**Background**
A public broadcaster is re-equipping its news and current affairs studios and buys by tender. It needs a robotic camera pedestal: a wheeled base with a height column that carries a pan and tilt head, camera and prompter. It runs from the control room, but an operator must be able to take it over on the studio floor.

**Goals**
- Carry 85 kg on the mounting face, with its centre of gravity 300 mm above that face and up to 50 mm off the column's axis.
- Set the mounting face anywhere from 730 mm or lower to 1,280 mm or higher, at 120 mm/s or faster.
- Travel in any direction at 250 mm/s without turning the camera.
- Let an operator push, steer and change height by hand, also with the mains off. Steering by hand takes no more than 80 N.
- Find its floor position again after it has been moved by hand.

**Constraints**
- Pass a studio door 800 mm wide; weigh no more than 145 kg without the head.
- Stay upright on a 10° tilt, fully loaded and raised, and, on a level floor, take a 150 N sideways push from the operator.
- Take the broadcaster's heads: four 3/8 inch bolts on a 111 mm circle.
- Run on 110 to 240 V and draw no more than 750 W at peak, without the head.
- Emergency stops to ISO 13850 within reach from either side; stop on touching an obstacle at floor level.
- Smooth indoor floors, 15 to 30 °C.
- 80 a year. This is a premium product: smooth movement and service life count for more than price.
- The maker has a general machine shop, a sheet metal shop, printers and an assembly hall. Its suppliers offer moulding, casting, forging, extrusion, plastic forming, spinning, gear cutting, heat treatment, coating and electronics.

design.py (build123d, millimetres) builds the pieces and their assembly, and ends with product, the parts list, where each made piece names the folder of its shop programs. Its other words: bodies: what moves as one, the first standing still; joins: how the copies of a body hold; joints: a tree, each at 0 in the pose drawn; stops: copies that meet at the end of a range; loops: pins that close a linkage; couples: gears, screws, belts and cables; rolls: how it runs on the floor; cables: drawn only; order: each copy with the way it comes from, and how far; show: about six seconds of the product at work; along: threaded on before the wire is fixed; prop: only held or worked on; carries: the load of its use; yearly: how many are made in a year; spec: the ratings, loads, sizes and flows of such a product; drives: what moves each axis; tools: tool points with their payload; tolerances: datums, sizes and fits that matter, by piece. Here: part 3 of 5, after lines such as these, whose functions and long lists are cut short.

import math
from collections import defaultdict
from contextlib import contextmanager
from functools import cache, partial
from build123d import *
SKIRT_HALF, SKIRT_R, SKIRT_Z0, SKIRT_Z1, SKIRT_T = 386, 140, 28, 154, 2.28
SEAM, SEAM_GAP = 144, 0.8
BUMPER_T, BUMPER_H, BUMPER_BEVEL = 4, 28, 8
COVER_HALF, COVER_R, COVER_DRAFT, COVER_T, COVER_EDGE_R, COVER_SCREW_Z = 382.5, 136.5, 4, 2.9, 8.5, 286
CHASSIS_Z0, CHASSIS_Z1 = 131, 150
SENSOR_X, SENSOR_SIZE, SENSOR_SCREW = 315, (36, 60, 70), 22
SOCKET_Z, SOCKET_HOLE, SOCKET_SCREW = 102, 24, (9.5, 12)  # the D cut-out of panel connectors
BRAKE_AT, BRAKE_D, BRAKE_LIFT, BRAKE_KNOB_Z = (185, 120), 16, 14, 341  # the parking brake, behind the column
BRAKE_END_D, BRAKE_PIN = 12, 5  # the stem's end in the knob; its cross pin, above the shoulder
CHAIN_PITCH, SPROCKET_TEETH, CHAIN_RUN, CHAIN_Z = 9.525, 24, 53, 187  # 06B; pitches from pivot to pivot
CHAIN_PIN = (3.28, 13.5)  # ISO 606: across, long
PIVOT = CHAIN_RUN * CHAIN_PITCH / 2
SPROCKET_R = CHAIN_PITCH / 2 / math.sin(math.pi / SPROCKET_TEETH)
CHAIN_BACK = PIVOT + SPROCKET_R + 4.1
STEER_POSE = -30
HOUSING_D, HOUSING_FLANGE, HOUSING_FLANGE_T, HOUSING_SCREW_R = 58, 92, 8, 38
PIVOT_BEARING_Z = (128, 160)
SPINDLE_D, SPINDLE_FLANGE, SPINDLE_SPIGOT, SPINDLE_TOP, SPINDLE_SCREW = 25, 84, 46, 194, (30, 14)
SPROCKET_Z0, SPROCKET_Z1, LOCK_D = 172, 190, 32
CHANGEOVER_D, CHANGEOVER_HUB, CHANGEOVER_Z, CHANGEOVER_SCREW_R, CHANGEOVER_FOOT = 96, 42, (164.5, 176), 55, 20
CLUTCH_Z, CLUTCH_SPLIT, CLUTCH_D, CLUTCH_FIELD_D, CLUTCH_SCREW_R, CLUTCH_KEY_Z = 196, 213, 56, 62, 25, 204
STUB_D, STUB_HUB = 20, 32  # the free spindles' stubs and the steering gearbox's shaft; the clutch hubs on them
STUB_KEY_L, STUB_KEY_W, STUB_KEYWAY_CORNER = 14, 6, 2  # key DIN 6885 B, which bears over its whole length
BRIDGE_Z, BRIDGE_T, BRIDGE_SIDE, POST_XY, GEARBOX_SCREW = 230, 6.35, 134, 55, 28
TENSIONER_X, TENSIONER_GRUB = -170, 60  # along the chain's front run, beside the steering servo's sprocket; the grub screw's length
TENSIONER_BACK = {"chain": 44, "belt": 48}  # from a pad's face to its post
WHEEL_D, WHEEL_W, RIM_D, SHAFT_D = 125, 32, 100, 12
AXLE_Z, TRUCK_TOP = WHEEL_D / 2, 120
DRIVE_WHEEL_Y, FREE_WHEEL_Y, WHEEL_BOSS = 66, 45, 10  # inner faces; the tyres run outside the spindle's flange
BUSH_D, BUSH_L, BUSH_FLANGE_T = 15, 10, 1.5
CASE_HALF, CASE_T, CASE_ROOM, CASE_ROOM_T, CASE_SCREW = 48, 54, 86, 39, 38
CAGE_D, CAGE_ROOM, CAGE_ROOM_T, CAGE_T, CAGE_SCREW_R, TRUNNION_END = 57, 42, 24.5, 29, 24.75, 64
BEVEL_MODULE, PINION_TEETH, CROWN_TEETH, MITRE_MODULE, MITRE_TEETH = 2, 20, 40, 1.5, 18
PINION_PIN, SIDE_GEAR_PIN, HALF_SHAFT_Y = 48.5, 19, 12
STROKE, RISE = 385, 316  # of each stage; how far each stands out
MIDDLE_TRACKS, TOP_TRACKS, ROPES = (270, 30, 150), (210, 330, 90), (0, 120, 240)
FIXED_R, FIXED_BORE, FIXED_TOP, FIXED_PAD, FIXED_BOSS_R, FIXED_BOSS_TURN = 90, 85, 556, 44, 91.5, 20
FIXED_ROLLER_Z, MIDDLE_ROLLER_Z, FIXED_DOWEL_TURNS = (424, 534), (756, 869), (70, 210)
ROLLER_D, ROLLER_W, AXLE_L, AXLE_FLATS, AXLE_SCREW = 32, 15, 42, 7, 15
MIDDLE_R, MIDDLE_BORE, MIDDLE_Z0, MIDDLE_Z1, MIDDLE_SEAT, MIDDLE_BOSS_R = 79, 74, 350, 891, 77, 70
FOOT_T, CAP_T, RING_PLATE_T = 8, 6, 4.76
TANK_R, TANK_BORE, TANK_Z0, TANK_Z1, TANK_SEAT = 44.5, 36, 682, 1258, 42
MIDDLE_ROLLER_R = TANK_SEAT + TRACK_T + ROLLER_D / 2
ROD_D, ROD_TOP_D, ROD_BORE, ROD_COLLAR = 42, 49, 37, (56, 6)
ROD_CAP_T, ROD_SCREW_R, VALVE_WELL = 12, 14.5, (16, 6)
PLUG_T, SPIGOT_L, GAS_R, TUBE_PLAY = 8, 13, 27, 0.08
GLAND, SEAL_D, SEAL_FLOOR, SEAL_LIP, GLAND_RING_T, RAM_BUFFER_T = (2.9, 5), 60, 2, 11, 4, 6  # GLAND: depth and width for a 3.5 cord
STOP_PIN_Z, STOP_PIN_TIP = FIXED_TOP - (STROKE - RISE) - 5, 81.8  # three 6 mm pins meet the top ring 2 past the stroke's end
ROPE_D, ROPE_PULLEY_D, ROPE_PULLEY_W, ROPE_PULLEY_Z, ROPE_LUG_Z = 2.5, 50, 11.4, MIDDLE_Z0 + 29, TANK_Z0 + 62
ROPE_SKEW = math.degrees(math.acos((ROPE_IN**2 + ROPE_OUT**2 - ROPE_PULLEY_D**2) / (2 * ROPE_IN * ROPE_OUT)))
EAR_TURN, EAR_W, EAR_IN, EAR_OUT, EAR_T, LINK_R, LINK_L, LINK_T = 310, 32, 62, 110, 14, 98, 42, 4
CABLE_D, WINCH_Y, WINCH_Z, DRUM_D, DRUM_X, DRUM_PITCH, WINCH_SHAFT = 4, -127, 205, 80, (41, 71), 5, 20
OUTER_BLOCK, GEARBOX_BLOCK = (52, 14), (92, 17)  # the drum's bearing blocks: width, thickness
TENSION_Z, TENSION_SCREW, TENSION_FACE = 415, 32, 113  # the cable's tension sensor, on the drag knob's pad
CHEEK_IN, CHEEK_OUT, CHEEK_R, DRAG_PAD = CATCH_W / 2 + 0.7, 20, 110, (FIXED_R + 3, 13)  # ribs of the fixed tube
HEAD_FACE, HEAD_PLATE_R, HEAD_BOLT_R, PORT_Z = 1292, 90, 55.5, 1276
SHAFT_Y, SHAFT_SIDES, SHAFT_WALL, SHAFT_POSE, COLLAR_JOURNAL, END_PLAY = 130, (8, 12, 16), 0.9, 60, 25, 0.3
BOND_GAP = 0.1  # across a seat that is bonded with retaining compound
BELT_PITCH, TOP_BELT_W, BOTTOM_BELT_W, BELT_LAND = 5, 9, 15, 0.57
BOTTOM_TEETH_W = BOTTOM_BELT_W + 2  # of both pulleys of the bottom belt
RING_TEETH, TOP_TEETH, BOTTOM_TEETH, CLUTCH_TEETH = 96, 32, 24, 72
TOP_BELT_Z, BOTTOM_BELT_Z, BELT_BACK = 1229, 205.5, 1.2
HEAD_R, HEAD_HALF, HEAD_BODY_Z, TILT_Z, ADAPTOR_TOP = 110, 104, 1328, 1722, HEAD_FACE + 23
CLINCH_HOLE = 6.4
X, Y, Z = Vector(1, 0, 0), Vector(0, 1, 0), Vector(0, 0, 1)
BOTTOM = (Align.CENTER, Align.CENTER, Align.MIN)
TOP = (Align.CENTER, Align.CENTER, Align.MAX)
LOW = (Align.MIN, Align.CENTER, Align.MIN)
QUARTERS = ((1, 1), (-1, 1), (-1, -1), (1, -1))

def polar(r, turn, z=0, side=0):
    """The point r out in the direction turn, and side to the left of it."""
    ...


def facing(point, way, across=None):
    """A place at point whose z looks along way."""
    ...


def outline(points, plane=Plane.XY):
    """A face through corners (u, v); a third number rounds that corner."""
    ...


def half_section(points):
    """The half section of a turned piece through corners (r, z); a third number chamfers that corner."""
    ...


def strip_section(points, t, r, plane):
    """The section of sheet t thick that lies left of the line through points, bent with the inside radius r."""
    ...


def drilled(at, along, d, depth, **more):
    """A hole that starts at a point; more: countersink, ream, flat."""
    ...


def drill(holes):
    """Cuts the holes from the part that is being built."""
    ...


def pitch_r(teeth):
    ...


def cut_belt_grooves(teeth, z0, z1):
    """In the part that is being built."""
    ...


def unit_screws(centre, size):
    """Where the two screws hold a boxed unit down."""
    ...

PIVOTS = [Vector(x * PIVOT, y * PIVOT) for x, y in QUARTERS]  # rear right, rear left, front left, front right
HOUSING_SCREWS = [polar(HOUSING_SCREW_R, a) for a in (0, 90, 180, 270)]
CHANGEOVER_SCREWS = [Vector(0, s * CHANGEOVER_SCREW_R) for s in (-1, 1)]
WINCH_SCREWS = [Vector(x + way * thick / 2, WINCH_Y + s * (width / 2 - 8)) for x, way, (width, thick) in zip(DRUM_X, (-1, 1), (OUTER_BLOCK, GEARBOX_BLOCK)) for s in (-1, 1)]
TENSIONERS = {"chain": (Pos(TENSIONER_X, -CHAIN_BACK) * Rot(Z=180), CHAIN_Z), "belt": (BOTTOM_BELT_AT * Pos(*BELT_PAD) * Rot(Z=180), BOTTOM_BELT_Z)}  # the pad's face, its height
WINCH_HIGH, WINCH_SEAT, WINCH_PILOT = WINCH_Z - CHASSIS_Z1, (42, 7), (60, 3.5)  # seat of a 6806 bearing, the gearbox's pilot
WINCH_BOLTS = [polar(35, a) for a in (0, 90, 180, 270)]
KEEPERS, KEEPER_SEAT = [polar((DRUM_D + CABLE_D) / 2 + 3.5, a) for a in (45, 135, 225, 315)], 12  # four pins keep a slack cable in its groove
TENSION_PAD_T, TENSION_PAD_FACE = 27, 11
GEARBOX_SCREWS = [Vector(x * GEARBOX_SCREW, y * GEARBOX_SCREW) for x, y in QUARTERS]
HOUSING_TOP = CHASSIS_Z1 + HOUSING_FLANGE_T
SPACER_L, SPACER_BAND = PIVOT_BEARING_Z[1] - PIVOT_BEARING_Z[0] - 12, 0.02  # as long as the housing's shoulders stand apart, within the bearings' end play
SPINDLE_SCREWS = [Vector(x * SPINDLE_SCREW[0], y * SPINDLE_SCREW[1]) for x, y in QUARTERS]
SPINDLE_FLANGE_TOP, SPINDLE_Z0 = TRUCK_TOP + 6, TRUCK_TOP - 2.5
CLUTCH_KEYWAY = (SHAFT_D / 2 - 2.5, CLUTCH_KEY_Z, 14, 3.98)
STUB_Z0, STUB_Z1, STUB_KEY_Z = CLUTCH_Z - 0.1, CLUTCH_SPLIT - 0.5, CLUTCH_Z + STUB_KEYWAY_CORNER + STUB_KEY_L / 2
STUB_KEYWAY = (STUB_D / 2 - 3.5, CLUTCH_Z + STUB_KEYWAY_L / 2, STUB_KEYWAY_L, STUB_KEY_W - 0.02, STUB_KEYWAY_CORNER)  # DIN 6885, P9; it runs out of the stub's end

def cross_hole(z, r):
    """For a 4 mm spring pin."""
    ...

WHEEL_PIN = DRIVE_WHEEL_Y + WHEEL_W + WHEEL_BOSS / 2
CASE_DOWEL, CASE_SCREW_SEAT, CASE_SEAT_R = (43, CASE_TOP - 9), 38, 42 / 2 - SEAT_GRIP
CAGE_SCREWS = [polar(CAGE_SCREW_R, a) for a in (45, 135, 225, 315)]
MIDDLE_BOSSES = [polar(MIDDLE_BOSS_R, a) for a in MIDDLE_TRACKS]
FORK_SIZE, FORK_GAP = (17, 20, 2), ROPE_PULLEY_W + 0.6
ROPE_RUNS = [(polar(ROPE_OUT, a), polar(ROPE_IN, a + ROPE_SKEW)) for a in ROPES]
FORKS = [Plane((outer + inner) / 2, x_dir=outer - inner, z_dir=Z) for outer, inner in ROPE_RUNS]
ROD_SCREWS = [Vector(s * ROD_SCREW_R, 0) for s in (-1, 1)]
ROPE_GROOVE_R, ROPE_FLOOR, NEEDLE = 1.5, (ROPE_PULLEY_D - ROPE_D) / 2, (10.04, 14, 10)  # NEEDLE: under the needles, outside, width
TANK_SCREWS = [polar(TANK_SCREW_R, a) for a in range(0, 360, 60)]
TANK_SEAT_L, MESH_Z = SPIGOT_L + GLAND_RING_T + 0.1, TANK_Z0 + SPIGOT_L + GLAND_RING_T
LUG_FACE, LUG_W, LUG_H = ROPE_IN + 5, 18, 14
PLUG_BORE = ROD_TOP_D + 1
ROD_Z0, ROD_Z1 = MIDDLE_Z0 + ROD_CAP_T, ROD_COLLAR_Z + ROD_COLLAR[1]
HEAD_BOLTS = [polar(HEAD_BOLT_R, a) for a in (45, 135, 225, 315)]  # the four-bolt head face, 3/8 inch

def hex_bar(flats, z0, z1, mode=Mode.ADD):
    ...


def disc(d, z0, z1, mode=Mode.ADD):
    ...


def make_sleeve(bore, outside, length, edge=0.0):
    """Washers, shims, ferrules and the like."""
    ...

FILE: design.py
def make_pin(d, length):
    with BuildPart() as pin:
        revolve(half_section([(0, 0), (d / 2, 0, 0.1 * d), (d / 2, length, 0.1 * d), (0, length)]))
    return pin.part


def make_spring_pin(d, length):
    with BuildPart() as pin:
        add(make_pin(d, length))
        disc(0.6 * d, 0, length, Mode.SUBTRACT)
    return pin.part


def make_key(length, width):
    with BuildPart() as key:
        with BuildSketch():
            SlotOverall(length, width)
        extrude(amount=width)
    return key.part


def make_square_ended_key(length, width):
    with BuildPart() as key:
        Box(length, width, width, align=BOTTOM)
    return key.part


def make_circlip(groove, outside, thick):
    with BuildPart() as clip:
        add(make_sleeve(groove, outside, thick))
        Box(outside, 2.5, thick, align=LOW, mode=Mode.SUBTRACT)
    return clip.part


def make_clinch_nut():
    with BuildPart() as nut:
        disc(8.7, 0, 2)
        disc(CLINCH_HOLE, -0.9, 0)
        disc(5, -1, 2, Mode.SUBTRACT)
    return nut.part


def make_stud(d, length):
    with BuildPart() as stud:
        revolve(half_section([(0, 0), (d / 2, 0), (d / 2, length, 0.6), (0, length)]))
    return stud.part


def make_buffer():
    with BuildPart() as buffer:
        Cone(4.2, 5, 3, align=TOP)
    return buffer.part


def make_o_ring(bore, cord):
    with BuildPart() as ring:
        Torus((bore + cord) / 2, cord / 2)
    return ring.part

POST_L = BRIDGE_Z - CHASSIS_Z1


def make_bridge_post():
    with BuildPart() as post:
        hex_bar(13, 0, POST_L)
        disc(8, -14, 0)
        disc(8, POST_L - 16, POST_L, Mode.SUBTRACT)
    return post.part


BEARINGS = {"6005": (25, 47, 12, 32), "6004": (20, 42, 12, 27), "6001": (12, 28, 8, 17.1), "6802": (15, 24, 5, 17.9), "6806": (30, 42, 7, 33.8),
            "NATR12": (SHAFT_D, ROLLER_D, ROLLER_W, 18)}  # bore, outside, width, over the inner ring


def make_inner_ring(name):
    bore, _, width, split = BEARINGS[name]
    return make_sleeve(bore, split, width, 0.3)


def make_outer_ring(name):
    _, outside, width, split = BEARINGS[name]
    return make_sleeve(split + 0.1, outside, width, 0.3)


def make_bush():
    """Its flange stands on z = 0."""
    with BuildPart() as bush:
        revolve(half_section([(SHAFT_D / 2 + 0.01, BUSH_FLANGE_T - BUSH_L), (BUSH_D / 2, BUSH_FLANGE_T - BUSH_L, 0.4), (BUSH_D / 2, 0), (9, 0), (9, BUSH_FLANGE_T), (SHAFT_D / 2 + 0.01, BUSH_FLANGE_T, 0.3)]))
    return bush.part


def make_tyre():
    with BuildPart() as tyre:
        revolve(outline([(RIM_D / 2 + 0.03, 0), (WHEEL_D / 2, 0, 5), (WHEEL_D / 2, WHEEL_W, 5), (RIM_D / 2 + 0.03, WHEEL_W)], Plane.XZ))
    return tyre.part


def bevel_gear(module, teeth, mate, face, bore, back, rest=()):
    """A straight bevel gear with its apex at the origin and a gap toward +x, in the part that is being built. rest: more corners of its back."""
    cone, r = math.atan2(teeth, mate), module * teeth / 2
    small = 1 - face * math.sin(cone) / r

    def at(up, factor=1.0):
        return (r + up * math.cos(cone)) * factor, (module * mate / 2 - up * math.sin(cone)) * factor

    def involute(angle):
        return math.tan(angle) - angle

    revolve(half_section([(bore / 2, at(-1.6 * module, small)[1]), at(-1.6 * module, small), at(module, small), at(module), at(-2 * module), *rest, (bore / 2, back)]))
    pitch, pressure, flank = r / math.cos(cone), math.radians(20), []
    for up in (-1.25, -0.7, -0.35, 0, 0.4, 0.8, 1.3):
        radius = pitch + up * module
        turn = (math.pi * module / 4 + 0.05 * module) / pitch - involute(pressure) + involute(math.acos(min(pitch * math.cos(pressure) / radius, 1)))
        flank.append((radius * math.sin(turn), radius * math.cos(turn) - pitch))
    gap = [*flank, *[(-u, up) for u, up in flank[::-1]]]
    ends = [Wire.make_polygon([(at(up, f)[0], u * f, at(up, f)[1]) for u, up in gap]) for f in (small - 0.05, 1.05)]
    with PolarLocations(0, teeth):
        add(Solid.make_loft(ends, ruled=True), mode=Mode.SUBTRACT)


PINION_BACK, SIDE_GEAR_BACK, CROWN_BACK = SPINDLE_Z0 - BUSH_FLANGE_T - AXLE_Z - 0.1, CAGE_ROOM_T - BUSH_FLANGE_T - 0.1, CAGE_T + 8


def make_pinion():
    with BuildPart() as gear:
        bevel_gear(BEVEL_MODULE, PINION_TEETH, CROWN_TEETH, 10, SHAFT_D, PINION_BACK, [(13, 42), (13, PINION_BACK)])
        drill([cross_hole(PINION_PIN, 13)])
    return gear.part


def make_crown_wheel():
    """Bored out to sit on the back of the cage."""
    with BuildPart() as gear:
        bevel_gear(BEVEL_MODULE, CROWN_TEETH, PINION_TEETH, 10, 26, CROWN_BACK, [(35, 26), (35, CROWN_BACK)])
        disc(CAGE_D + 0.2, 0, CAGE_T, Mode.SUBTRACT)
        drill([drilled(p + Z * CAGE_T, Z, 4, 9) for p in CAGE_SCREWS])
    return gear.part


def make_side_gear():
    with BuildPart() as gear:
        bevel_gear(MITRE_MODULE, MITRE_TEETH, MITRE_TEETH, 6, SHAFT_D, SIDE_GEAR_BACK, [(10, 15.7), (10, SIDE_GEAR_BACK)])
        drill([cross_hole(SIDE_GEAR_PIN, 10)])
    return gear.part


def make_planet_gear():
    with BuildPart() as gear:
        bevel_gear(MITRE_MODULE, MITRE_TEETH, MITRE_TEETH, 6, 8.06, 19.6, [(7, 19.6)])
    return gear.part


def make_sprocket(bore, z0):
    """A gap looks along +x."""
    hub = bore / 2 + 7
    with BuildPart() as sprocket:
        revolve(half_section([(bore / 2, z0, 0.5), (hub, z0), (hub, CHAIN_Z - 2.6), (SPROCKET_R + 3, CHAIN_Z - 2.6, 0.8),
                              (SPROCKET_R + 3, CHAIN_Z + 2.6, 0.8), (hub, CHAIN_Z + 2.6), (hub, SPROCKET_Z1), (bore / 2, SPROCKET_Z1, 0.5)]))
        with BuildSketch(Plane.XY.offset(CHAIN_Z - 3)):
            with PolarLocations(SPROCKET_R, SPROCKET_TEETH):
                Circle(3.25)
                Polygon((-1, -3.05), (4, -4.9), (4, 4.9), (-1, 3.05), align=None)
        extrude(amount=6, mode=Mode.SUBTRACT)
    return sprocket.part


def make_locking_bush():
    """Its nut draws two cones together, which grip the spindle and the hub at any angle; it is drawn tightened. It stands on the upper bearing's inner ring."""
    grip = 0.04
    with BuildPart() as bush:
        disc(LOCK_D - 1, SPROCKET_Z0, SPROCKET_Z0 + 1)
        disc(LOCK_D + grip, SPROCKET_Z0 + 1, SPROCKET_Z1)
        hex_bar(36, SPROCKET_Z1, SPINDLE_TOP + 1)
        disc(SPINDLE_D - grip, SPROCKET_Z0, SPINDLE_TOP + 1, Mode.SUBTRACT)
    return bush.part


CHANGEOVER_LEAD, CHANGEOVER_DISC = Vector(-CHANGEOVER_D / 2 - 7, 0, 168.6), CHANGEOVER_Z[1] + 3.5


def make_changeover_field():
    """A ring on two feet, round the neck of the pivot's housing."""
    with BuildPart() as field:
        disc(CHANGEOVER_D, *CHANGEOVER_Z)
        with Locations(*[p + Z * CHASSIS_Z1 for p in CHANGEOVER_SCREWS]):
            Box(18, 17, CHANGEOVER_FOOT, align=BOTTOM)
        disc(HOUSING_D + 1, *CHANGEOVER_Z, Mode.SUBTRACT)
        with Locations(CHANGEOVER_LEAD + X * 5):
            Box(10, 12, 8)  # plug
        drill([drilled(p + Z * CHASSIS_Z1, Z, 6.6, CHANGEOVER_FOOT + 1) for p in CHANGEOVER_SCREWS])
    return field.part


def make_changeover_rotor():
    z0, under, r = SPROCKET_Z0 + 1, CHANGEOVER_Z[1] + 0.2, CHANGEOVER_D / 2 - 2
    with BuildPart() as rotor:
        revolve(half_section([(LOCK_D / 2, z0, 0.5), (HOUSING_D / 2, z0), (HOUSING_D / 2, under), (r, under), (r, CHANGEOVER_DISC), (CHANGEOVER_HUB / 2, CHANGEOVER_DISC),
                              (CHANGEOVER_HUB / 2, SPROCKET_Z1), (LOCK_D / 2, SPROCKET_Z1, 0.5)]))
    return rotor.part


def make_chain():
    """236 rollers between straight side plates, round the four pivots."""
    step, quarter = 360 / SPROCKET_TEETH, SPROCKET_TEETH // 4
    side = [*[PIVOTS[0] + polar(SPROCKET_R, k * step) for k in range(quarter)], *[Vector(PIVOT - k * CHAIN_PITCH, PIVOT + SPROCKET_R) for k in range(CHAIN_RUN)]]
    with BuildPart() as chain:
        with BuildSketch(Plane.XY.offset(-5.4), Plane.XY.offset(2.9)):
            RectangleRounded(2 * CHAIN_BACK, 2 * CHAIN_BACK, SPROCKET_R + 4.1)
            RectangleRounded(2 * CHAIN_BACK - 16.4, 2 * CHAIN_BACK - 16.4, SPROCKET_R - 4.1, mode=Mode.SUBTRACT)
        extrude(amount=2.5)
        with Locations(*[p.rotate(Axis.Z, a) for a in (0, 90, 180, 270) for p in side]):
            Cylinder(3.175, 5.8)
            Cylinder(CHAIN_PIN[0] / 2, CHAIN_PIN[1])
    return chain.part


def make_belt(large, small, distance, width, pad=None):
    """Round a pulley at the origin and a smaller one along +x; a pad may press on its back on the -y side."""
    r1, r2, far = pitch_r(large), pitch_r(small), Vector(distance, 0)
    normal = Y.rotate(Axis.Z, -math.degrees(math.asin((r1 - r2) / distance)))

    def touch(centre, r, point, turn):
        return centre + (point - centre).normalized().rotate(Axis.Z, turn * math.degrees(math.acos(r / (point - centre).length))) * r

    with BuildPart() as belt:
        with BuildSketch():
            for grow, mode in ((BELT_BACK, Mode.ADD), (-BELT_LAND, Mode.SUBTRACT)):
                upper = [normal * (r1 + grow), far + normal * (r2 + grow)]
                lower = [Vector(p.X, -p.Y) for p in upper[::-1]]
                if pad:
                    dent = [Vector(pad[0] + s * TENSION_PAD_FACE, pad[1] + BELT_BACK - grow) for s in (1, -1)]
                    lower = [touch(far, r2 + grow, dent[0], 1), *dent, touch(Vector(), r1 + grow, dent[1], -1)]
                with BuildLine():
                    Line(*upper)
                    ThreePointArc(upper[1], far + X * (r2 + grow), lower[0])
                    Polyline(*lower)
                    ThreePointArc(lower[-1], X * (-r1 - grow), upper[0])
                make_face(mode=mode)
            runs = [(a, (b - a).normalized(), (b - a).length) for a, b in [upper, *zip(lower, lower[1:])]]
            with Locations(*[a + way * s + way.cross(Z) * 0.5 for a, way, length in runs for s in range(20, int(length) - 18, BELT_PITCH)]):
                Circle(1.5)
        extrude(amount=width / 2, both=True)
    return belt.part


def make_clutch_pulley():
    """It has no lower flange, so that it goes down into its belt; the bottom pulley has one. A recess clears the clutch's field."""
    tip, bore, half = pitch_r(CLUTCH_TEETH) - BELT_LAND, (CLUTCH_D + BOND_GAP) / 2, BOTTOM_TEETH_W / 2
    recess, floor, top = CLUTCH_FIELD_D / 2 + 1, CLUTCH_SPLIT - 0.5 - BOTTOM_BELT_Z, half + 1.5
    with BuildPart() as pulley:
        revolve(half_section([(bore, -half), (tip, -half), (tip, half), (tip + 3.5, half), (tip + 3.5, top), (recess, top), (recess, floor), (bore, floor)]))
        cut_belt_grooves(CLUTCH_TEETH, -half, half)
    return pulley.part


CLUTCH_LEAD = Vector(-38, 0, BRIDGE_Z - 8)
CLUTCH_HUBS = {SHAFT_D: 24, STUB_D: STUB_HUB}  # across, by the bore
HUB_KEYWAYS = {SHAFT_D: (1.8, 4), STUB_D: (2.8, STUB_KEY_W)}  # DIN 6885: depth and width, by the bore


def make_clutch_field(bore):
    with BuildPart() as field:
        disc(CLUTCH_FIELD_D, CLUTCH_SPLIT + 0.5, BRIDGE_Z)
        disc(CLUTCH_HUBS[bore] + 0.1, CLUTCH_SPLIT, BRIDGE_Z, Mode.SUBTRACT)
        with Locations(CLUTCH_LEAD + X * 5):
            Box(10, 12, 8)  # plug
        drill([drilled((0, s * CLUTCH_SCREW_R, BRIDGE_Z), -Z, 4, 9) for s in (-1, 1)])
    return field.part


def make_clutch_rotor(d, lower_bore, upper_bore):
    """Drive and steering clutch: the two hubs, one on each shaft, drawn engaged as one. Ring clutch: the through hub that joins pivot and encoder."""
    with BuildPart() as rotor:
        disc(CLUTCH_HUBS[lower_bore], CLUTCH_Z, BRIDGE_Z - 1)
        disc(d, CLUTCH_Z, CLUTCH_SPLIT)
        revolve(half_section([(0, CLUTCH_Z), (lower_bore / 2 + 0.5, CLUTCH_Z), (lower_bore / 2, CLUTCH_Z + 0.5), (0, CLUTCH_Z + 0.5)]), mode=Mode.SUBTRACT)
        for bore, z0, z1 in ((lower_bore, CLUTCH_Z, CLUTCH_SPLIT), (upper_bore, CLUTCH_SPLIT, BRIDGE_Z)):
            depth, width = HUB_KEYWAYS[bore]
            disc(bore, z0, z1, Mode.SUBTRACT)
            with Locations((0, 0, z0)):
                Box(bore / 2 + depth, width, z1 - z0, align=LOW, mode=Mode.SUBTRACT)
    return rotor.part


def servo_motor(start):
    """A 60 mm servo with brake, encoder and socket, lying along -x from start, in the part that is being built."""
    for x, length, side, corner in ((start, 8, 60, 5), (start + 8, 62, 58, 12), (start + 70, 26, 60, 8), (start + 96, 20, 52, 20)):
        extrude(outline([(y * side / 2, z * side / 2, corner) for y, z in QUARTERS], Plane.YZ.offset(-x)), amount=length, dir=-X)
    with Locations(facing((-start - 116, 0, 0), -X)):
        Cylinder(9, 12, align=BOTTOM)


SERVO_HIGH = 31
SERVO_LEAD = Vector(-35 - 128, 0, SERVO_HIGH)


def make_servo_case(shaft):
    """Its flange lies on z = -SERVO_HIGH, and the output looks down."""
    with BuildPart() as case:
        servo_motor(35)
        with BuildSketch(Plane.XY.offset(-SERVO_HIGH)):
            RectangleRounded(70, 70, 6)
        extrude(amount=2 * SERVO_HIGH)
        disc(25.8, -SERVO_HIGH - 3, -SERVO_HIGH)
        disc(shaft + 0.1, -SERVO_HIGH - 3, 0, Mode.SUBTRACT)
        drill([drilled(p - Z * SERVO_HIGH, Z, 6, 14) for p in GEARBOX_SCREWS])
    return case.part


def make_keyed_output(d, inside, outside, key, key_length):
    """An output shaft with its key, from z = inside down to -outside."""
    with BuildPart() as shaft:
        revolve(half_section([(0, -outside), (d / 2, -outside, 0.5), (d / 2, inside), (0, inside)]))
        with Locations((0, 0, 2 - outside)):
            Box(d / 2 + 0.38 * key, key, key_length, align=LOW)
    return shaft.part


OUTPUT_L = BRIDGE_Z + BRIDGE_T - CLUTCH_SPLIT
ENCODER_LEAD = Vector(-41, 0, 28)


def make_encoder_case():
    with BuildPart() as case:
        with BuildSketch():
            RectangleRounded(70, 70, 6)
        extrude(amount=12)
        disc(58, 12, 44)
        with Locations(facing(ENCODER_LEAD, X)):
            Cylinder(6, 14, align=BOTTOM)
        disc(SHAFT_D + 0.1, 0, SERVO_HIGH, Mode.SUBTRACT)
        drill([drilled(p, Z, 6, 13) for p in GEARBOX_SCREWS])
    return case.part


WINCH_FACE, WINCH_GEAR_L = DRUM_X[1] + GEARBOX_BLOCK[1], 78


def make_winch_case():
    """Its flange lies on x = 0, and the motor toward -x."""
    with BuildPart() as case:
        servo_motor(WINCH_GEAR_L)
        with Locations(facing((0, 0, 0), -X)):
            Cylinder(40, WINCH_GEAR_L, align=BOTTOM)
            Cylinder(WINCH_PILOT[0] / 2 - 0.02, 3, align=TOP)
        drill([drilled((3, 0, 0), -X, WINCH_SHAFT + 0.1, 33, flat=True)] + [drilled((0, p.X, p.Y), -X, 6, 16) for p in WINCH_BOLTS])
    return case.part


def make_winch_output():
    with BuildPart() as shaft:
        add(make_keyed_output(WINCH_SHAFT, 30, 42, 6, 28))
        disc(25, DRUM_X[1] + WINCH_SEAT[1] + 0.2 - WINCH_FACE, -3.2)  # the shoulder behind the drum
    return shaft.part


TENSION_SIDE, TENSION_ROLLER = -9.4, 14  # the cable, from the middle of the pad; the rollers' diameter
TENSION_SPAN, TENSION_SET = 18, 1  # from roller to roller; how far the middle one sets the cable aside


def make_tension_sensor():
    """x out from the column. The cable runs between three rollers, and the middle one stands on a load cell, which takes a ninth of the tension."""
    under = LINK_R + 6
    with BuildPart() as sensor:
        extrude(outline([(y, z * (TENSION_SCREW + 6), 3) for y, z in ((8, 1), (-26, 1), (-26, -1), (8, -1))], Plane.YZ.offset(under)), amount=TENSION_FACE - under, dir=X)
        with Locations(*[facing((DRAG_PAD[0], 0, s * TENSION_SCREW), X) for s in (-1, 1)]):
            Cylinder(5, under - DRAG_PAD[0], align=BOTTOM)
        with Locations(*[facing((under, TENSION_SIDE + shift + s * (TENSION_ROLLER + CABLE_D) / 2, z), -X)
                         for s, shift, z in ((1, 0, -TENSION_SPAN), (-1, TENSION_SET, 0), (1, 0, TENSION_SPAN))]):
            Cylinder(TENSION_ROLLER / 2, 8, align=BOTTOM)
        drill([drilled((TENSION_FACE, 0, s * TENSION_SCREW), -X, 4.5, TENSION_FACE - DRAG_PAD[0] + 1) for s in (-1, 1)])
    return sensor.part


def make_ram_seal():
    """Its inner lip is 41 across when free and follows the plunger's taper; it is drawn stretched, as it sits."""
    lip, heel, wall = (ROD_D + (ROD_TOP_D - ROD_D) * RISE / STROKE) / 2 - 0.1, PLUG_BORE / 2 - 0.5, SEAL_D / 2
    with BuildPart() as seal:
        revolve(half_section([(heel, SEAL_FLOOR), (wall, SEAL_FLOOR), (wall + 0.2, SEAL_LIP - 0.5), (wall - 1.5, SEAL_LIP + 1), (wall - 2, SEAL_FLOOR + 5.5), (lip + 2.8, SEAL_LIP + 2), (lip, SEAL_LIP)]))
    return seal.part


BRAKE_STEM = BRAKE_KNOB_Z + 14


def make_brake_foot():
    end = BRAKE_END_D / 2 - 0.02
    with BuildPart() as foot:
        revolve(half_section([(0, BRAKE_LIFT), (20, BRAKE_LIFT, 1), (20, BRAKE_LIFT + 7), (9, BRAKE_LIFT + 16), (BRAKE_D / 2, BRAKE_LIFT + 16),
                              (BRAKE_D / 2, BRAKE_KNOB_Z, 1), (end, BRAKE_KNOB_Z), (end, BRAKE_STEM, 1), (0, BRAKE_STEM)]))
        drill([cross_hole(BRAKE_KNOB_Z + BRAKE_PIN, end)])
    return foot.part


def make_brake_knob():
    with BuildPart() as knob:
        revolve(outline([(0, 0), (10, 0), (10, 9), (20, 11, 1.5), (20, 21, 3), (0, 22)], Plane.XZ))
        with Locations((0, 0, 16)), PolarLocations(23, 8):
            Cylinder(5, 20, mode=Mode.SUBTRACT)
        disc(BRAKE_END_D, 0, BRAKE_STEM - BRAKE_KNOB_Z + 2, Mode.SUBTRACT)
        drill([cross_hole(BRAKE_PIN, 10)])
    return knob.part


def make_boxed_unit(size, terminals):
    """Supplies, drives and the like: a case on z = 0 with two tapped holes, ribs, and two rows of plug-in terminals on top."""
    with BuildPart() as unit:
        Box(size[0], size[1], size[2] - 8, align=BOTTOM)
        with Locations((0, 0, size[2] - 8)):
            with GridLocations(8, 0, int(size[0] / 8) - 1, 1):
                Box(2, size[1] - 34, 3, align=BOTTOM)
            with GridLocations(0, size[1] - 14, 1, 2):
                Box(terminals, 10, 8, align=BOTTOM)
        drill([drilled(p, Z, 4, 9) for p in unit_screws((0, 0), size)])
    return unit.part


def make_datum_sensor():
    with BuildPart() as sensor:
        with BuildSketch():
            RectangleRounded(*SENSOR_SIZE[:2], 4)
        extrude(amount=-SENSOR_SIZE[2])
        disc(24, -SENSOR_SIZE[2] - 10, -SENSOR_SIZE[2])  # lens
        drill([drilled((0, s * SENSOR_SCREW, 0), -Z, 4, 10) for s in (-1, 1)])
    return sensor.part


SOCKET_L = 28


def make_socket(bore):
    """A D-size panel connector; its flange lies on z = 0."""
    with BuildPart() as socket:
        with BuildSketch():
            RectangleRounded(26, 31, 3.5)
            with Locations((SOCKET_SCREW[0], -SOCKET_SCREW[1]), (-SOCKET_SCREW[0], SOCKET_SCREW[1])):
                Circle(1.7, mode=Mode.SUBTRACT)
        extrude(amount=2)
        disc(SOCKET_HOLE - 0.4, -SOCKET_L, 0)
        disc(bore, -16, 2, Mode.SUBTRACT)
    return socket.part


def make_panel_part(bezel, height, depth, dome=0.0):
    """A lamp, button, switch or fuse holder with a 16 mm bush; its bezel lies on z = 0."""
    with BuildPart() as part:
        revolve(outline([(0, -depth), (7, -depth), (7, -12), (8, -12), (8, 0), (bezel / 2, 0), (bezel / 2, height, dome or 1), (0, height)], Plane.XZ))
    return part.part


SWITCH_DEPTH = 33


def make_cam_switch():
    """The panel's front is z = 0."""
    with BuildPart() as switch:
        disc(16, -COVER_T, 5)
        with Locations((0, 0, -COVER_T)):
            Box(43, 43, SWITCH_DEPTH - COVER_T, align=TOP)
        disc(8.6, -20, 5, Mode.SUBTRACT)
    return switch.part


def make_switch_shaft():
    with BuildPart() as shaft:
        disc(8.5, -20, 6)
        Box(6, 6, 17, align=BOTTOM)
    return shaft.part


STOP_DEPTH, STOP_LEGEND_T = 46, 0.8


def make_stop_body():
    with BuildPart() as body:
        revolve(outline([(0, -13), (11, -13), (11, 0), (15, 0), (15, 14, 1.2), (9.15, 14), (9.15, 2), (0, 2)], Plane.XZ))
    return body.part


def make_stop_head():
    with BuildPart() as head:
        revolve(outline([(0, 7), (9, 7), (9, 19), (21, 19, 2), (21, 27, 4), (0, 28.5)], Plane.XZ))
    return head.part


def make_stop_contacts():
    with BuildPart() as contacts:
        with Locations((0, 0, -13)):
            Box(29, 29, 6, align=TOP)
            with GridLocations(10, 0, 2, 1):
                Box(9.7, 38, STOP_DEPTH - 13, align=TOP)
    return contacts.part


def bumper_section(x):
    return outline([(x, 0), (x + BUMPER_T, 0, 1.5), (x + BUMPER_T, BUMPER_H - BUMPER_BEVEL, 3), (x, BUMPER_H)], Plane.XZ)


def make_bumper_strip():
    with BuildPart() as strip:
        extrude(bumper_section(SKIRT_HALF), amount=SEAM - SEAM_GAP / 2, both=True)
    return strip.part


def make_corner_bumper():
    """About the centre of the skirt's corner."""
    run = SKIRT_HALF - SKIRT_R - SEAM - SEAM_GAP / 2
    with BuildPart() as strip:
        revolve(bumper_section(SKIRT_R), revolution_arc=90)
        extrude(bumper_section(SKIRT_R), amount=run, dir=-Y)
        extrude(bumper_section(SKIRT_R).rotate(Axis.Z, 90), amount=run, dir=-X)
    return strip.part


DRAG_GAP, DRAG_STEM = 0.3, 54


def make_drag_knob():
    """Its nylon tip is z = 0."""
    with BuildPart() as knob:
        revolve(outline([(0, 0), (3, 0), (3, 2), (4, 2), (4, DRAG_STEM - 4), (8, DRAG_STEM - 4), (8, DRAG_STEM + 2), (16, DRAG_STEM + 4, 1.5), (16, DRAG_STEM + 14, 3), (0, DRAG_STEM + 15)], Plane.XZ))
        with Locations((0, 0, DRAG_STEM + 8)), PolarLocations(18.5, 8):
            Cylinder(4, 20, mode=Mode.SUBTRACT)
    return knob.part


def make_port_fitting(thread, length, flats, body, height):
    """Gauge, fill valve or relief valve: a thread down from z = 0, a hexagon and a body."""
    with BuildPart() as fitting:
        disc(thread, -length, 0)
        hex_bar(flats, 0, 6)
        disc(body, 6, height)
        disc(2.5, -length, 4, Mode.SUBTRACT)
    return fitting.part


HEAD_FEET, HEAD_SCREW_SEAT = [polar(62, a) for a in (0, 90, 180, 270)], HEAD_FACE + 7


def make_head_adaptor():
    """Between the pedestal's four 3/8 inch bolts and the head's own four M6 screws."""
    with BuildPart() as adaptor:
        revolve(half_section([(0, HEAD_FACE), (93, HEAD_FACE, 1), (93, ADAPTOR_TOP, 1), (0, ADAPTOR_TOP)]))
        drill([drilled(p + Z * HEAD_FACE, Z, 9.525, 15) for p in HEAD_BOLTS])
        drill([h for p in HEAD_FEET for h in (drilled(p + Z * HEAD_FACE, Z, 6.6, 24), drilled(p + Z * HEAD_FACE, Z, 11, HEAD_SCREW_SEAT - HEAD_FACE, flat=True))])
    return adaptor.part


def make_head_base():
    """The fixed part of the pan and tilt head, on four feet."""
    with BuildPart() as base:
        revolve(half_section([(0, ADAPTOR_TOP), (17, ADAPTOR_TOP), (17, HEAD_BODY_Z), (75, HEAD_BODY_Z), (75, HEAD_BODY_Z + 8), (30, HEAD_BODY_Z + 8), (30, HEAD_BODY_Z + 40), (0, HEAD_BODY_Z + 40)]))
        with Locations(*[p + Z * ADAPTOR_TOP for p in HEAD_FEET]):
            Cylinder(9, HEAD_BODY_Z - ADAPTOR_TOP, align=BOTTOM)
        drill([drilled(p + Z * ADAPTOR_TOP, Z, 6, 14) for p in HEAD_FEET])
    return base.part


def make_head_yoke():
    deck, rail_z, seam_z, seam_x = HEAD_BODY_Z + 134, 1369, 1431, 230
    with BuildPart() as yoke:
        side = [(0, HEAD_BODY_Z + 31), (235, HEAD_BODY_Z + 31), (286, 1404), (288, 1664), (260, 1694), (260, TILT_Z), (155, TILT_Z), (155, 1521), (120, 1487), (43, 1487), (19, deck), (0, deck)]
        extrude(outline(side, Plane.XZ), amount=HEAD_HALF, both=True)
        revolve(outline([(0, HEAD_BODY_Z), (HEAD_R, HEAD_BODY_Z, 1.5), (HEAD_R, deck, 2), (48, deck + 8), (48, 1485, 3), (0, 1485)], Plane.XZ))
        with Locations(facing((125, 0, TILT_Z), X)):
            Cylinder(HEAD_HALF, 135, align=BOTTOM)
        rail = outline([(0, -HEAD_HALF + 2), (6, -HEAD_HALF), (-2, -HEAD_R - 1, 6), (-74, -HEAD_R - 1, 12), (-88, -62)], Plane.XY.offset(rail_z))
        extrude(rail, amount=11, both=True)  # accessory rail
        for line in ([(35, seam_z), (173, seam_z), (seam_x, 1480), (seam_x, TILT_Z)], [(173, seam_z), (173, HEAD_BODY_Z + 30)]):  # cover seams
            for s in (-1, 1):
                extrude(strip_section(line, 1.6, 2, Plane.XZ.offset(s * (HEAD_HALF - 1.5))), amount=3, dir=Y * -s, mode=Mode.SUBTRACT)
        groove = half_section([(HEAD_R - 1.5, seam_z), (HEAD_R + 1, seam_z), (HEAD_R + 1, seam_z + 1.6), (HEAD_R - 1.5, seam_z + 1.6)])
        revolve(groove.rotate(Axis.Z, 70), revolution_arc=220, mode=Mode.SUBTRACT)
        groove = outline([(seam_x - 1.6, HEAD_HALF - 1.5), (seam_x, HEAD_HALF - 1.5), (seam_x, HEAD_HALF + 1), (seam_x - 1.6, HEAD_HALF + 1)], Plane.XY.offset(TILT_Z))
        revolve(groove, Axis((0, 0, TILT_Z), X), 180, mode=Mode.SUBTRACT)
        drill([drilled((x, y, rail_z), Y, 9, 4) for x, y in ((-58, -HEAD_R - 1), (82, -HEAD_HALF))])
        disc(151, HEAD_BODY_Z, HEAD_BODY_Z + 8.2, Mode.SUBTRACT)
        disc(60.1, HEAD_BODY_Z, HEAD_BODY_Z + 40, Mode.SUBTRACT)
        drill([drilled((125, 0, TILT_Z), X, 60.1, 40, flat=True)])
    return yoke.part


def make_head_cradle():
    table = 1551
    with BuildPart() as cradle:
        extrude(outline([(-97, table), (92, table), (124.5, 1590), (124.5, TILT_Z), (108, TILT_Z), (108, 1593), (88, table + 21), (-97, table + 21)], Plane.XZ), amount=HEAD_HALF, both=True)
        fillet(cradle.edges().filter_by(Axis.Z).group_by(Axis.X)[0], 10)
        with Locations(facing((108, 0, TILT_Z), X)):
            Cylinder(HEAD_HALF, 16.5, align=BOTTOM)
            Cylinder(30, 57, align=BOTTOM)
        with Locations((100, 0, table + 21)):
            Box(26, 9, 186, align=BOTTOM, mode=Mode.SUBTRACT)  # the slot in which the table is set for height
        with Locations((116, 0, TILT_Z + HEAD_HALF - 2)):
            Cylinder(5, 12, align=BOTTOM)
            with Locations((0, 0, 10)):
                Cylinder(11, 5, align=BOTTOM)
        with Locations(*[(x, y, table) for x in (-86, 70) for y in (-HEAD_HALF + 9, HEAD_HALF - 9)]):
            Box(22, 18, 22, align=TOP)  # clamps for the accessory bars
        with Locations((-70, 10, table)):
            Cylinder(12, 30, align=TOP)
        with Locations(facing((-97, HEAD_HALF - 9, table - 16), -X)):
            Cylinder(18, 10, align=BOTTOM)
        drill([drilled((x, -HEAD_HALF, table - 11), Y, 12, 2 * HEAD_HALF + 1) for x in (-86, 70)])
    return cradle.part


# ---------------------------------------------------------------- where each copy stands, in the order of assembly
# Screws in tapped holes go in with medium threadlocker, but for those of covers and panels; it is not listed among the joins
PLACES, BODIES = defaultdict(list), defaultdict(list, frame=[])
STEPS, JOINS, JOINTS, COUPLES, DRIVES, WHEELS = [[]], [], [], [], [], []


def note(piece, place, body):
    """Lists one more copy of a piece, and gives its name."""
    PLACES[piece].append(place)
    BODIES[body].append(name := f"{piece}-{len(PLACES[piece])}")
    return name


def put(names, way, travel, **more):
    STEPS[-1].append({"put": names, "from": Vector(way), "travel": travel, **more} if STEPS[-1] else {"put": names})


def fit(piece, place=Location(), body="frame", way=None, travel=60, join=None):
    """Puts one copy in its place; it comes along its own z unless way says otherwise. join: (other copy, how)."""
    name = note(piece, place, body)
    put([name], Plane(place).z_dir if way is None else way, travel)
    if join:
        JOINS.append([name, *join])
    return name


def fit_all(piece, places, body="frame", travel=60):
    """Screws and the like, each along its own z; those that come the same way share a step."""
    steps = defaultdict(list)
    for place in places:
        steps[tuple(round(v, 4) + 0 for v in Plane(place).z_dir)].append(note(piece, place, body))
    for way, names in steps.items():
        put(names, way, travel)
    return [name for names in steps.values() for name in names]


def fit_unit(parts, way, travel=60):
    """The parts of one bought unit, each as (piece, place, body), in one step."""
    names = [note(*part) for part in parts]
    put(names, way, travel)
    return names


def fit_bearing(size, place, inner_body, outer_body, way, shaft=None, seat=None, travel=60):
    inner, outer = fit_unit([(f"Bearing {size} inner", place, inner_body), (f"Bearing {size} outer", place, outer_body)], way, travel)
    JOINS.extend([ring, other, "press"] for ring, other in ((inner, shaft), (outer, seat)) if other)
    return inner, outer


def wind(piece, place, body="frame"):
    STEPS[-1].append({"put": [name := note(piece, place, body)], "in_place": "wound"})
    return name


@contextmanager
def aside(group, way, travel=100):
    """What is fitted inside is built on the bench first, and then goes in as one."""
    STEPS.append([])
    yield
    steps = STEPS.pop()
    first = not STEPS[-1]
    STEPS[-1] += [{"group": group, "steps": steps}, {"put": ["@" + group]} if first else {"put": ["@" + group], "from": Vector(way), "travel": travel}]


def joint(name, kind, on, at, axis, moves=None, **more):
    JOINTS.append({"name": name, "type": kind, "on": on, "moves": moves or name, "at": Vector(at), "axis": Vector(axis), **more})


def couple(follows, drive, between, **more):
    COUPLES.append({"follows": follows, "drive": drive, "between": between, **more})


def placed(piece, part):
    return [place * part for place in PLACES[piece]]


def down(point):
    return facing(point, -Z)


def turned(angle):
    return Rot(Z=angle)


CORNERS = ("rear right", "rear left", "front left", "front right")
DRIVEN = ("rear left", "front right")
STEERED = {c: Pos(p) * turned(STEER_POSE) for c, p in zip(CORNERS, PIVOTS)}
STANDING = {c: Pos(p) * turned(90 * k) for k, (c, p) in enumerate(zip(CORNERS, PIVOTS))}
ALONG, ACROSS = X.rotate(Axis.Z, STEER_POSE), Y.rotate(Axis.Z, STEER_POSE)
SIDES = (("left", ACROSS), ("right", -ACROSS))
PINION_TURN = turned(180 / PINION_TEETH)
SPINDLES, SPROCKETS = {}, {}


def cross_pin(piece, place, z, length, body, shaft):
    return fit(piece, place * facing((-length / 2, 0, z), X), body, join=(shaft, "press"))

def build_driven_truck(c):
    """Bevel pair, differential, gear case, hollow spindle and two wheels."""
    truck, cage, drive, centre = f"{c} truck", f"{c} axle", f"{c} input", STEERED[c].position + Z * AXLE_Z
    along_axle = {side: facing(centre, way, Z) for side, way in SIDES}
    cases = {side: facing(centre, way, Z.cross(way)) for side, way in SIDES}
    halves, shafts, gears, planets, rings = {}, {}, {}, [], {}

    def cage_half(side, way):
        at, wheel = along_axle[side], f"{c} {side} wheel"
        with aside(f"{c} {side} cage", way, 80):
            halves[side] = fit("Differential cage", at, cage)
            fit("Flanged bush", at * down((0, 0, CAGE_ROOM_T)), cage, join=(halves[side], "press"))
            fit("Flanged bush", at * Pos(Z=TRUNNION_END), cage, join=(halves[side], "press"))
            with aside(f"{wheel} shaft", -way, 120):
                shafts[side] = fit("Half shaft", at, wheel)
                gears[side] = fit("Side gear", at, wheel, -way)
                cross_pin("Spring pin 4x20", at, SIDE_GEAR_PIN, 20, wheel, shafts[side])

    left_case = fit("Gear case", cases["left"], truck)
    for s in (-1, 1):
        fit("Dowel 4x16", cases["left"] * down((s * CASE_DOWEL[0], CASE_DOWEL[1], 8)), truck, join=(left_case, "press"))
    with aside(f"{c} differential", -ACROSS, 130):
        cage_half("left", ACROSS)
        for s in (-1, 1):
            fit("Dowel 4x16", along_axle["left"] * down((0, s * CAGE_SCREW_R, 8)), cage, join=(halves["left"], "press"))
        with aside(f"{c} planets", -ACROSS):
            fit("Dowel 8x50", Pos(centre - Z * 25), cage)
            planets = [fit("Planet gear", facing(centre, way, ALONG), f"{c} planet {k}") for k, way in ((1, Z), (2, -Z))]
        cage_half("right", -ACROSS)
        crown = fit("Crown wheel", along_axle["right"], cage, travel=110)
        fit_all("Cap screw M4x65", [along_axle["left"] * Pos(p + Z * CAGE_T) for p in CAGE_SCREWS], cage, 110)
        for side, way in SIDES:
            rings[side] = fit_bearing("6004", along_axle[side] * Pos(Z=CASE_ROOM_T), cage, truck, way, shaft=halves[side], travel=80)[1]
    right_case = fit("Gear case", cases["right"], truck, travel=120)
    JOINS.extend([[rings["left"], left_case, "press"], [rings["right"], right_case, "press"]])
    fit_all("Cap screw M5x50", [at * Pos(CASE_SCREW, s * CASE_SCREW, CASE_SCREW_SEAT) for at in cases.values() for s in (-1, 1)], truck, 130)
    with aside(f"{c} spindle", Z):
        SPINDLES[c] = fit("Drive spindle", STEERED[c], truck)
        fit("Flanged bush", STEERED[c] * down((0, 0, SPINDLE_Z0)), truck, join=(SPINDLES[c], "press"))
        fit("Flanged bush", STEERED[c] * Pos(Z=SPINDLE_TOP), truck, join=(SPINDLES[c], "press"))
        with aside(f"{c} drive shaft", -Z, 120):
            shaft = fit("Drive shaft", STEERED[c] * PINION_TURN, drive)
            pinion = fit("Bevel pinion", STEERED[c] * PINION_TURN * Pos(Z=AXLE_Z), drive, -Z)
            cross_pin("Spring pin 4x26", STEERED[c] * PINION_TURN, AXLE_Z + PINION_PIN, 26, drive, shaft)
    fit_all("Countersunk screw M6x16", [STEERED[c] * Pos(p + Z * SPINDLE_FLANGE_TOP) for p in SPINDLE_SCREWS], truck, 120)
    tyres = []
    for side, way in SIDES:
        wheel, at = f"{c} {side} wheel", along_axle[side] * Pos(Z=DRIVE_WHEEL_Y)
        with aside(wheel, way):
            hub = fit("Drive hub", at, wheel)
            tyres.append(fit("Tyre", at, wheel, join=(hub, "glue")))
        cross_pin("Spring pin 4x26", along_axle[side], WHEEL_PIN, 26, wheel, shafts[side])
        joint(wheel, "hinge", cage, centre + way * 45, way)
    joint(cage, "hinge", truck, centre, ACROSS)
    joint(drive, "hinge", truck, centre + Z * 90, Z)
    for k, way in ((1, Z), (2, -Z)):
        joint(f"{c} planet {k}", "hinge", cage, centre + way * 15, way)
        couple(f"{c} planet {k}", f"{c} left wheel", [planets[k - 1], gears["left"]], ratio=-1)
    couple(f"{c} right wheel", f"{c} planet 1", [gears["right"], planets[0]], ratio=-1)
    couple(drive, cage, [pinion, crown], ratio=CROWN_TEETH / PINION_TEETH)
    WHEELS.extend([cage, tyre] for tyre in tyres)
    return shaft


def build_free_truck(c):
    truck, centre = f"{c} truck", STEERED[c].position + Z * AXLE_Z
    at = facing(centre, -ACROSS, ALONG)
    yoke = fit("Free yoke", at, truck)
    axle = fit("Free axle", at, truck, travel=120, join=(yoke, "press"))
    SPINDLES[c] = fit("Free spindle", STEERED[c], truck)
    fit_all("Countersunk screw M6x16", [STEERED[c] * Pos(p + Z * SPINDLE_FLANGE_TOP) for p in SPINDLE_SCREWS], truck, 120)
    for side, way in SIDES:
        wheel, at = f"{c} {side} wheel", facing(centre + way * FREE_WHEEL_Y, way)
        with aside(wheel, way):
            hub = fit("Free hub", at, wheel)
            tyre = fit("Tyre", at, wheel, join=(hub, "glue"))
            fit_bearing("6001", at, truck, wheel, -way, axle, hub)
            fit_bearing("6001", at * Pos(Z=WHEEL_W - 8), truck, wheel, way, axle, hub)
        fit("Circlip 12", at * Pos(Z=WHEEL_W), truck, join=(axle, "snap"))
        joint(wheel, "hinge", truck, centre + way * (FREE_WHEEL_Y + WHEEL_W / 2), ACROSS)
        WHEELS.append([wheel, tyre])
    return SPINDLES[c]


def fit_key(piece, at, keyway, body, shaft):
    fit(piece, at * facing((keyway[0], 0, keyway[1]), X, Z), body, travel=20, join=(shaft, "press"))


# Servos: 48 V, 3000 rpm. 100 W gives 0.32 N m and 200 W 0.64 N m; gearing passes 80% with an angle in it and 90% without; the drives limit the peak.
WHEEL_RATIO, STEER_RATIO, WINCH_RATIO = 32 * CROWN_TEETH / PINION_TEETH, 100, 160


def build_winch():
    """It pulls the middle stage down against the gas, and lifts out as one. It stays engaged. In manual mode it holds the cable's tension
    constant, by the sensor on the fixed tube, so that the balanced column follows the hand; it stops paying out when the tension falls under 40 N."""
    face = Vector(WINCH_FACE, WINCH_Y, WINCH_Z)
    outer, inner = [facing((x, WINCH_Y, WINCH_Z), way, Z.cross(way)) for x, way in zip(DRUM_X, (-X, X))]
    with aside("winch", Z):
        block = fit("Gearbox block", inner)
        winch = fit_unit([("Winch servo case", Pos(face) * turned(180), "frame"), ("Winch servo output", facing(face, X, Z), "winch")], X)
        fit_all("Countersunk screw M6x30", [inner * down(p) for p in WINCH_BOLTS])
        with aside("drum", -X):  # both bearings are pressed on by their inner rings, with the drum's other end on the anvil
            drum = fit("Winch drum", facing(outer.position, X, Z), "winch")
            fit_bearing("6806", inner, "winch", "frame", X, shaft=drum)
            with aside("outer block", -X):
                fit_bearing("6806", outer, "winch", "frame", X, drum, fit("Outer block", outer))
        for p in KEEPERS:
            fit("Dowel 6x40", inner * down(p + Z * KEEPER_SEAT), join=(block, "press"))
    fit_all("Cap screw M6x30", [down(p + Z * CHASSIS_Z0) for p in WINCH_SCREWS], travel=140)
    joint("winch", "hinge", "frame", inner.position, X)
    COUPLES.append({"follows": "winch", "drive": "height", "ratio": 360 / (math.pi * DRUM_D), "cable": True})
    DRIVES.append({"joint": "height", "by": winch, "rated": round(0.64 * WINCH_RATIO * 0.9 / (DRUM_D / 2000), -1), "peak": 3000, "speed": round(50 / WINCH_RATIO * math.pi * DRUM_D), "brake": True})


def fit_tensioner(name):
    """A grub screw pushes a pad on the back of the chain or the belt. Its lock nut is on the pad's side, so that it can run on into the post."""
    (at, z), back = TENSIONERS[name], TENSIONER_BACK[name]
    with aside(f"{name} tensioner", Z):
        fit("Tensioner post", at * Pos(0, back, CHASSIS_Z1))
        fit("Grub screw M8x60", at * facing((0, TENSION_PAD_T - 16 + TENSIONER_GRUB, z), Y))
        fit("Nut M8", at * facing((0, back - 10, z), -Y))
        fit("Tension pad", at * facing((0, 0, z), Y), way=-Plane(at).y_dir)
    fit_all("Cap screw M6x30", [at * down((s * 12, back, CHASSIS_Z0)) for s in (-1, 1)], travel=140)


def build_running_gear():
    """Chassis, four pivots with their trucks, and the chain that steers them as one. Each truck is tracked on its locking bush once the chain is taut.
    For steer mode, the changeover units take the driven trucks off the chain and lock them square to their diagonal. A further quarter turn sets the free
    trucks square to theirs, and the base then turns about its column, by hand or on its two wheel servos."""
    fit("Chassis")
    for c in CORNERS:
        truck, at = f"{c} truck", STEERED[c]
        with aside(f"{c} pivot", Z):
            housing = fit("Pivot housing", STANDING[c])
            inners = [fit_bearing("6005", at * Pos(Z=PIVOT_BEARING_Z[0]), truck, "frame", -Z, seat=housing)[0]]
            fit("Pivot spacer", at * Pos(Z=PIVOT_BEARING_Z[1] - SPACER_L / 2), truck)
            inners.append(fit_bearing("6005", at * Pos(Z=PIVOT_BEARING_Z[1]), truck, "frame", Z, seat=housing)[0])
        fit_all("Cap screw M6x20", [STANDING[c] * Pos(p + Z * HOUSING_TOP) for p in HOUSING_SCREWS])
        with aside(truck, -Z, 130):  # pressed up against a tube that stands on the upper bearing's inner ring
            shaft = build_driven_truck(c) if c in DRIVEN else build_free_truck(c)
        JOINS.extend([ring, SPINDLES[c], "press"] for ring in inners)
        if c in DRIVEN:
            _, hub, SPROCKETS[c] = fit_unit([("Changeover field", STANDING[c], "frame"), ("Changeover rotor", at, truck), ("Changeover sprocket", at, truck)], Z)
            fit_all("Cap screw M6x35", [STANDING[c] * Pos(p + Z * (CHASSIS_Z1 + CHANGEOVER_FOOT)) for p in CHANGEOVER_SCREWS])
        else:
            hub = SPROCKETS[c] = fit("Sprocket", at, truck)
        JOINS.append([fit("Locking bush", at, truck, join=(SPINDLES[c], "press")), hub, "press"])  # a cone press fit, which its nut makes and frees
        if c in DRIVEN:
            fit_key("Key 4x4x14", at * PINION_TURN, CLUTCH_KEYWAY, f"{c} input", shaft)
        else:
            fit_key("Key 6x6x14", at, (STUB_KEYWAY[0], STUB_KEY_Z), truck, shaft)
        joint("steer" if c == "front left" else truck, "hinge", "frame", at.position + Z * CHASSIS_Z1, Z, moves=truck)
    build_winch()
    chain = wind("Steering chain", Pos(Z=CHAIN_Z))
    for c in CORNERS:
        if c != "front left":
            couple(f"{c} truck", "steer", [SPROCKETS[c], SPROCKETS["front left"]], belt=chain)
    fit_tensioner("chain")


def fit_rollers(r, turns, heights, body, stage, tracks):
    """Two levels of three rollers; two screws draw each onto its track, which sets the preload."""
    for a, track in zip(turns, tracks):
        for z in heights:
            out, roller = polar(1, a), f"roller {len(PLACES['Roller axle']) + 1}"
            at = facing(polar(r, a, z), Z.cross(out), out)
            with aside(roller, out):
                axle = fit("Roller axle", at, body)
                inner, ring = fit_bearing("NATR12", at * Pos(Z=-ROLLER_W / 2), body, roller, Z.cross(out))
                JOINS.append([inner, axle, "glue"])  # retaining compound
            joint(roller, "hinge", body, at.position, Z.cross(out))
            couple(roller, stage, [ring, track], friction=True)
        fit_all("Cap screw M5x16", [facing(polar(r + AXLE_FLATS / 2, a, z, s * AXLE_SCREW), polar(1, a)) for z in heights for s in (-1, 1)], body)


def fit_tracks(seat, turns, z, body, tube):
    return [fit("Track", turned(a) * Pos(seat, 0, z), body, polar(1, a), join=(tube, "glue")) for a in turns]


def build_top_stage():
    """The tank with its mesh and plunger; the head plate closes it last."""
    tank = fit("Tank tube", body="top")
    for a in ROPES:
        fit("Rope lug", turned(a + ROPE_SKEW) * Pos(Z=ROPE_LUG_Z), "top", polar(1, a + ROPE_SKEW), join=(tank, "weld"))  # TIG
    tracks = fit_tracks(TANK_SEAT, TOP_TRACKS, TANK_Z0, "top", tank)
    fit_all("Rope ferrule", [Pos(inner + Z * (ROPE_LUG_Z + LUG_H / 2)) for _, inner in ROPE_RUNS], "top")
    with aside("ram", -Z, 600):
        fit("Tank plug", Pos(Z=TANK_Z0), "top")
        fit("O-ring 66x3.5", Pos(Z=TANK_Z0 + SPIGOT_L / 2), "top")
        fit("Ram seal", Pos(Z=TANK_Z0), "top")
        ring = fit("Gland ring", Pos(Z=TANK_Z0 + SPIGOT_L), "top")
        fit("Ram buffer", Pos(Z=MESH_Z), "top", join=(ring, "glue"))
        with aside("plunger", Z, 400):
            rod = fit("Ram rod", body="middle")
            fit("Rod cap", Pos(Z=MIDDLE_Z0), "middle", -Z, join=(rod, "weld"))  # all round, dressed flush
            fit("Rod mesh", Pos(Z=ROD_Z0 + 10), "middle", travel=430, join=(rod, "press"))
        fit("Tank mesh", Pos(Z=MESH_Z), "top", travel=130)
    fit_all("Cap screw M5x20", [down(p + Z * (TANK_Z0 - PLUG_T)) for p in TANK_SCREWS], "top", 350)
    return tracks


def build_middle_stage():
    tube = fit("Middle tube", body="middle")
    tracks = fit_tracks(MIDDLE_SEAT, MIDDLE_TRACKS, MIDDLE_Z0, "middle", tube)
    for a in TOP_TRACKS:
        fit("Dowel 6x20", facing(polar(STOP_PIN_TIP - 20, a, STOP_PIN_Z, AXLE_SCREW), polar(1, a)), "middle", join=(tube, "press"))
    with aside("top stage", Z, 560):
        inner_tracks = build_top_stage()
    fit_rollers(MIDDLE_ROLLER_R, TOP_TRACKS, MIDDLE_ROLLER_Z, "middle", "top stage", inner_tracks)
    for a in TOP_TRACKS:
        for z in MIDDLE_ROLLER_Z:
            fit("Stage cover", turned(a) * Pos(Z=z), "middle", polar(1, a), join=(tube, "glue"))  # peelable tape
    with aside("foot", -Z):
        foot = fit("Middle foot", Pos(Z=MIDDLE_Z0), "middle")
        for k, fork in enumerate(FORKS, 1):
            away, pulley = fork.y_dir, f"rope pulley {k}"
            at = facing(fork.origin + Z * ROPE_PULLEY_Z, away)
            with aside(pulley, Z, 40):
                wheel = fit("Rope pulley", at, pulley)
                fit("Needle bearing", at * Pos(Z=-NEEDLE[2] / 2), pulley, join=(wheel, "press"))
            fit("Hardened dowel 10x20", at * Pos(Z=-FORK_SIZE[1] / 2), "middle", travel=25, join=(foot, "press"))
            joint(pulley, "hinge", "middle", at.position, away)
    fit_all("Countersunk screw M5x20", [down(p + Z * (MIDDLE_Z0 - FOOT_T)) for p in MIDDLE_BOSSES], "middle")
    fit_all("Button screw M5x16", [down(p + Z * (MIDDLE_Z0 - FOOT_T)) for p in ROD_SCREWS], "middle")
    fit("Relief valve", down((0, 0, MIDDLE_Z0 + VALVE_WELL[1])), "middle")
    return tracks


SHAFT_AT = Pos(0, SHAFT_Y) * turned(SHAFT_POSE)
TOP_RING_Z, ROPE_STUD_Z = FIXED_TOP + RING_PLATE_T, FIXED_TOP - 1
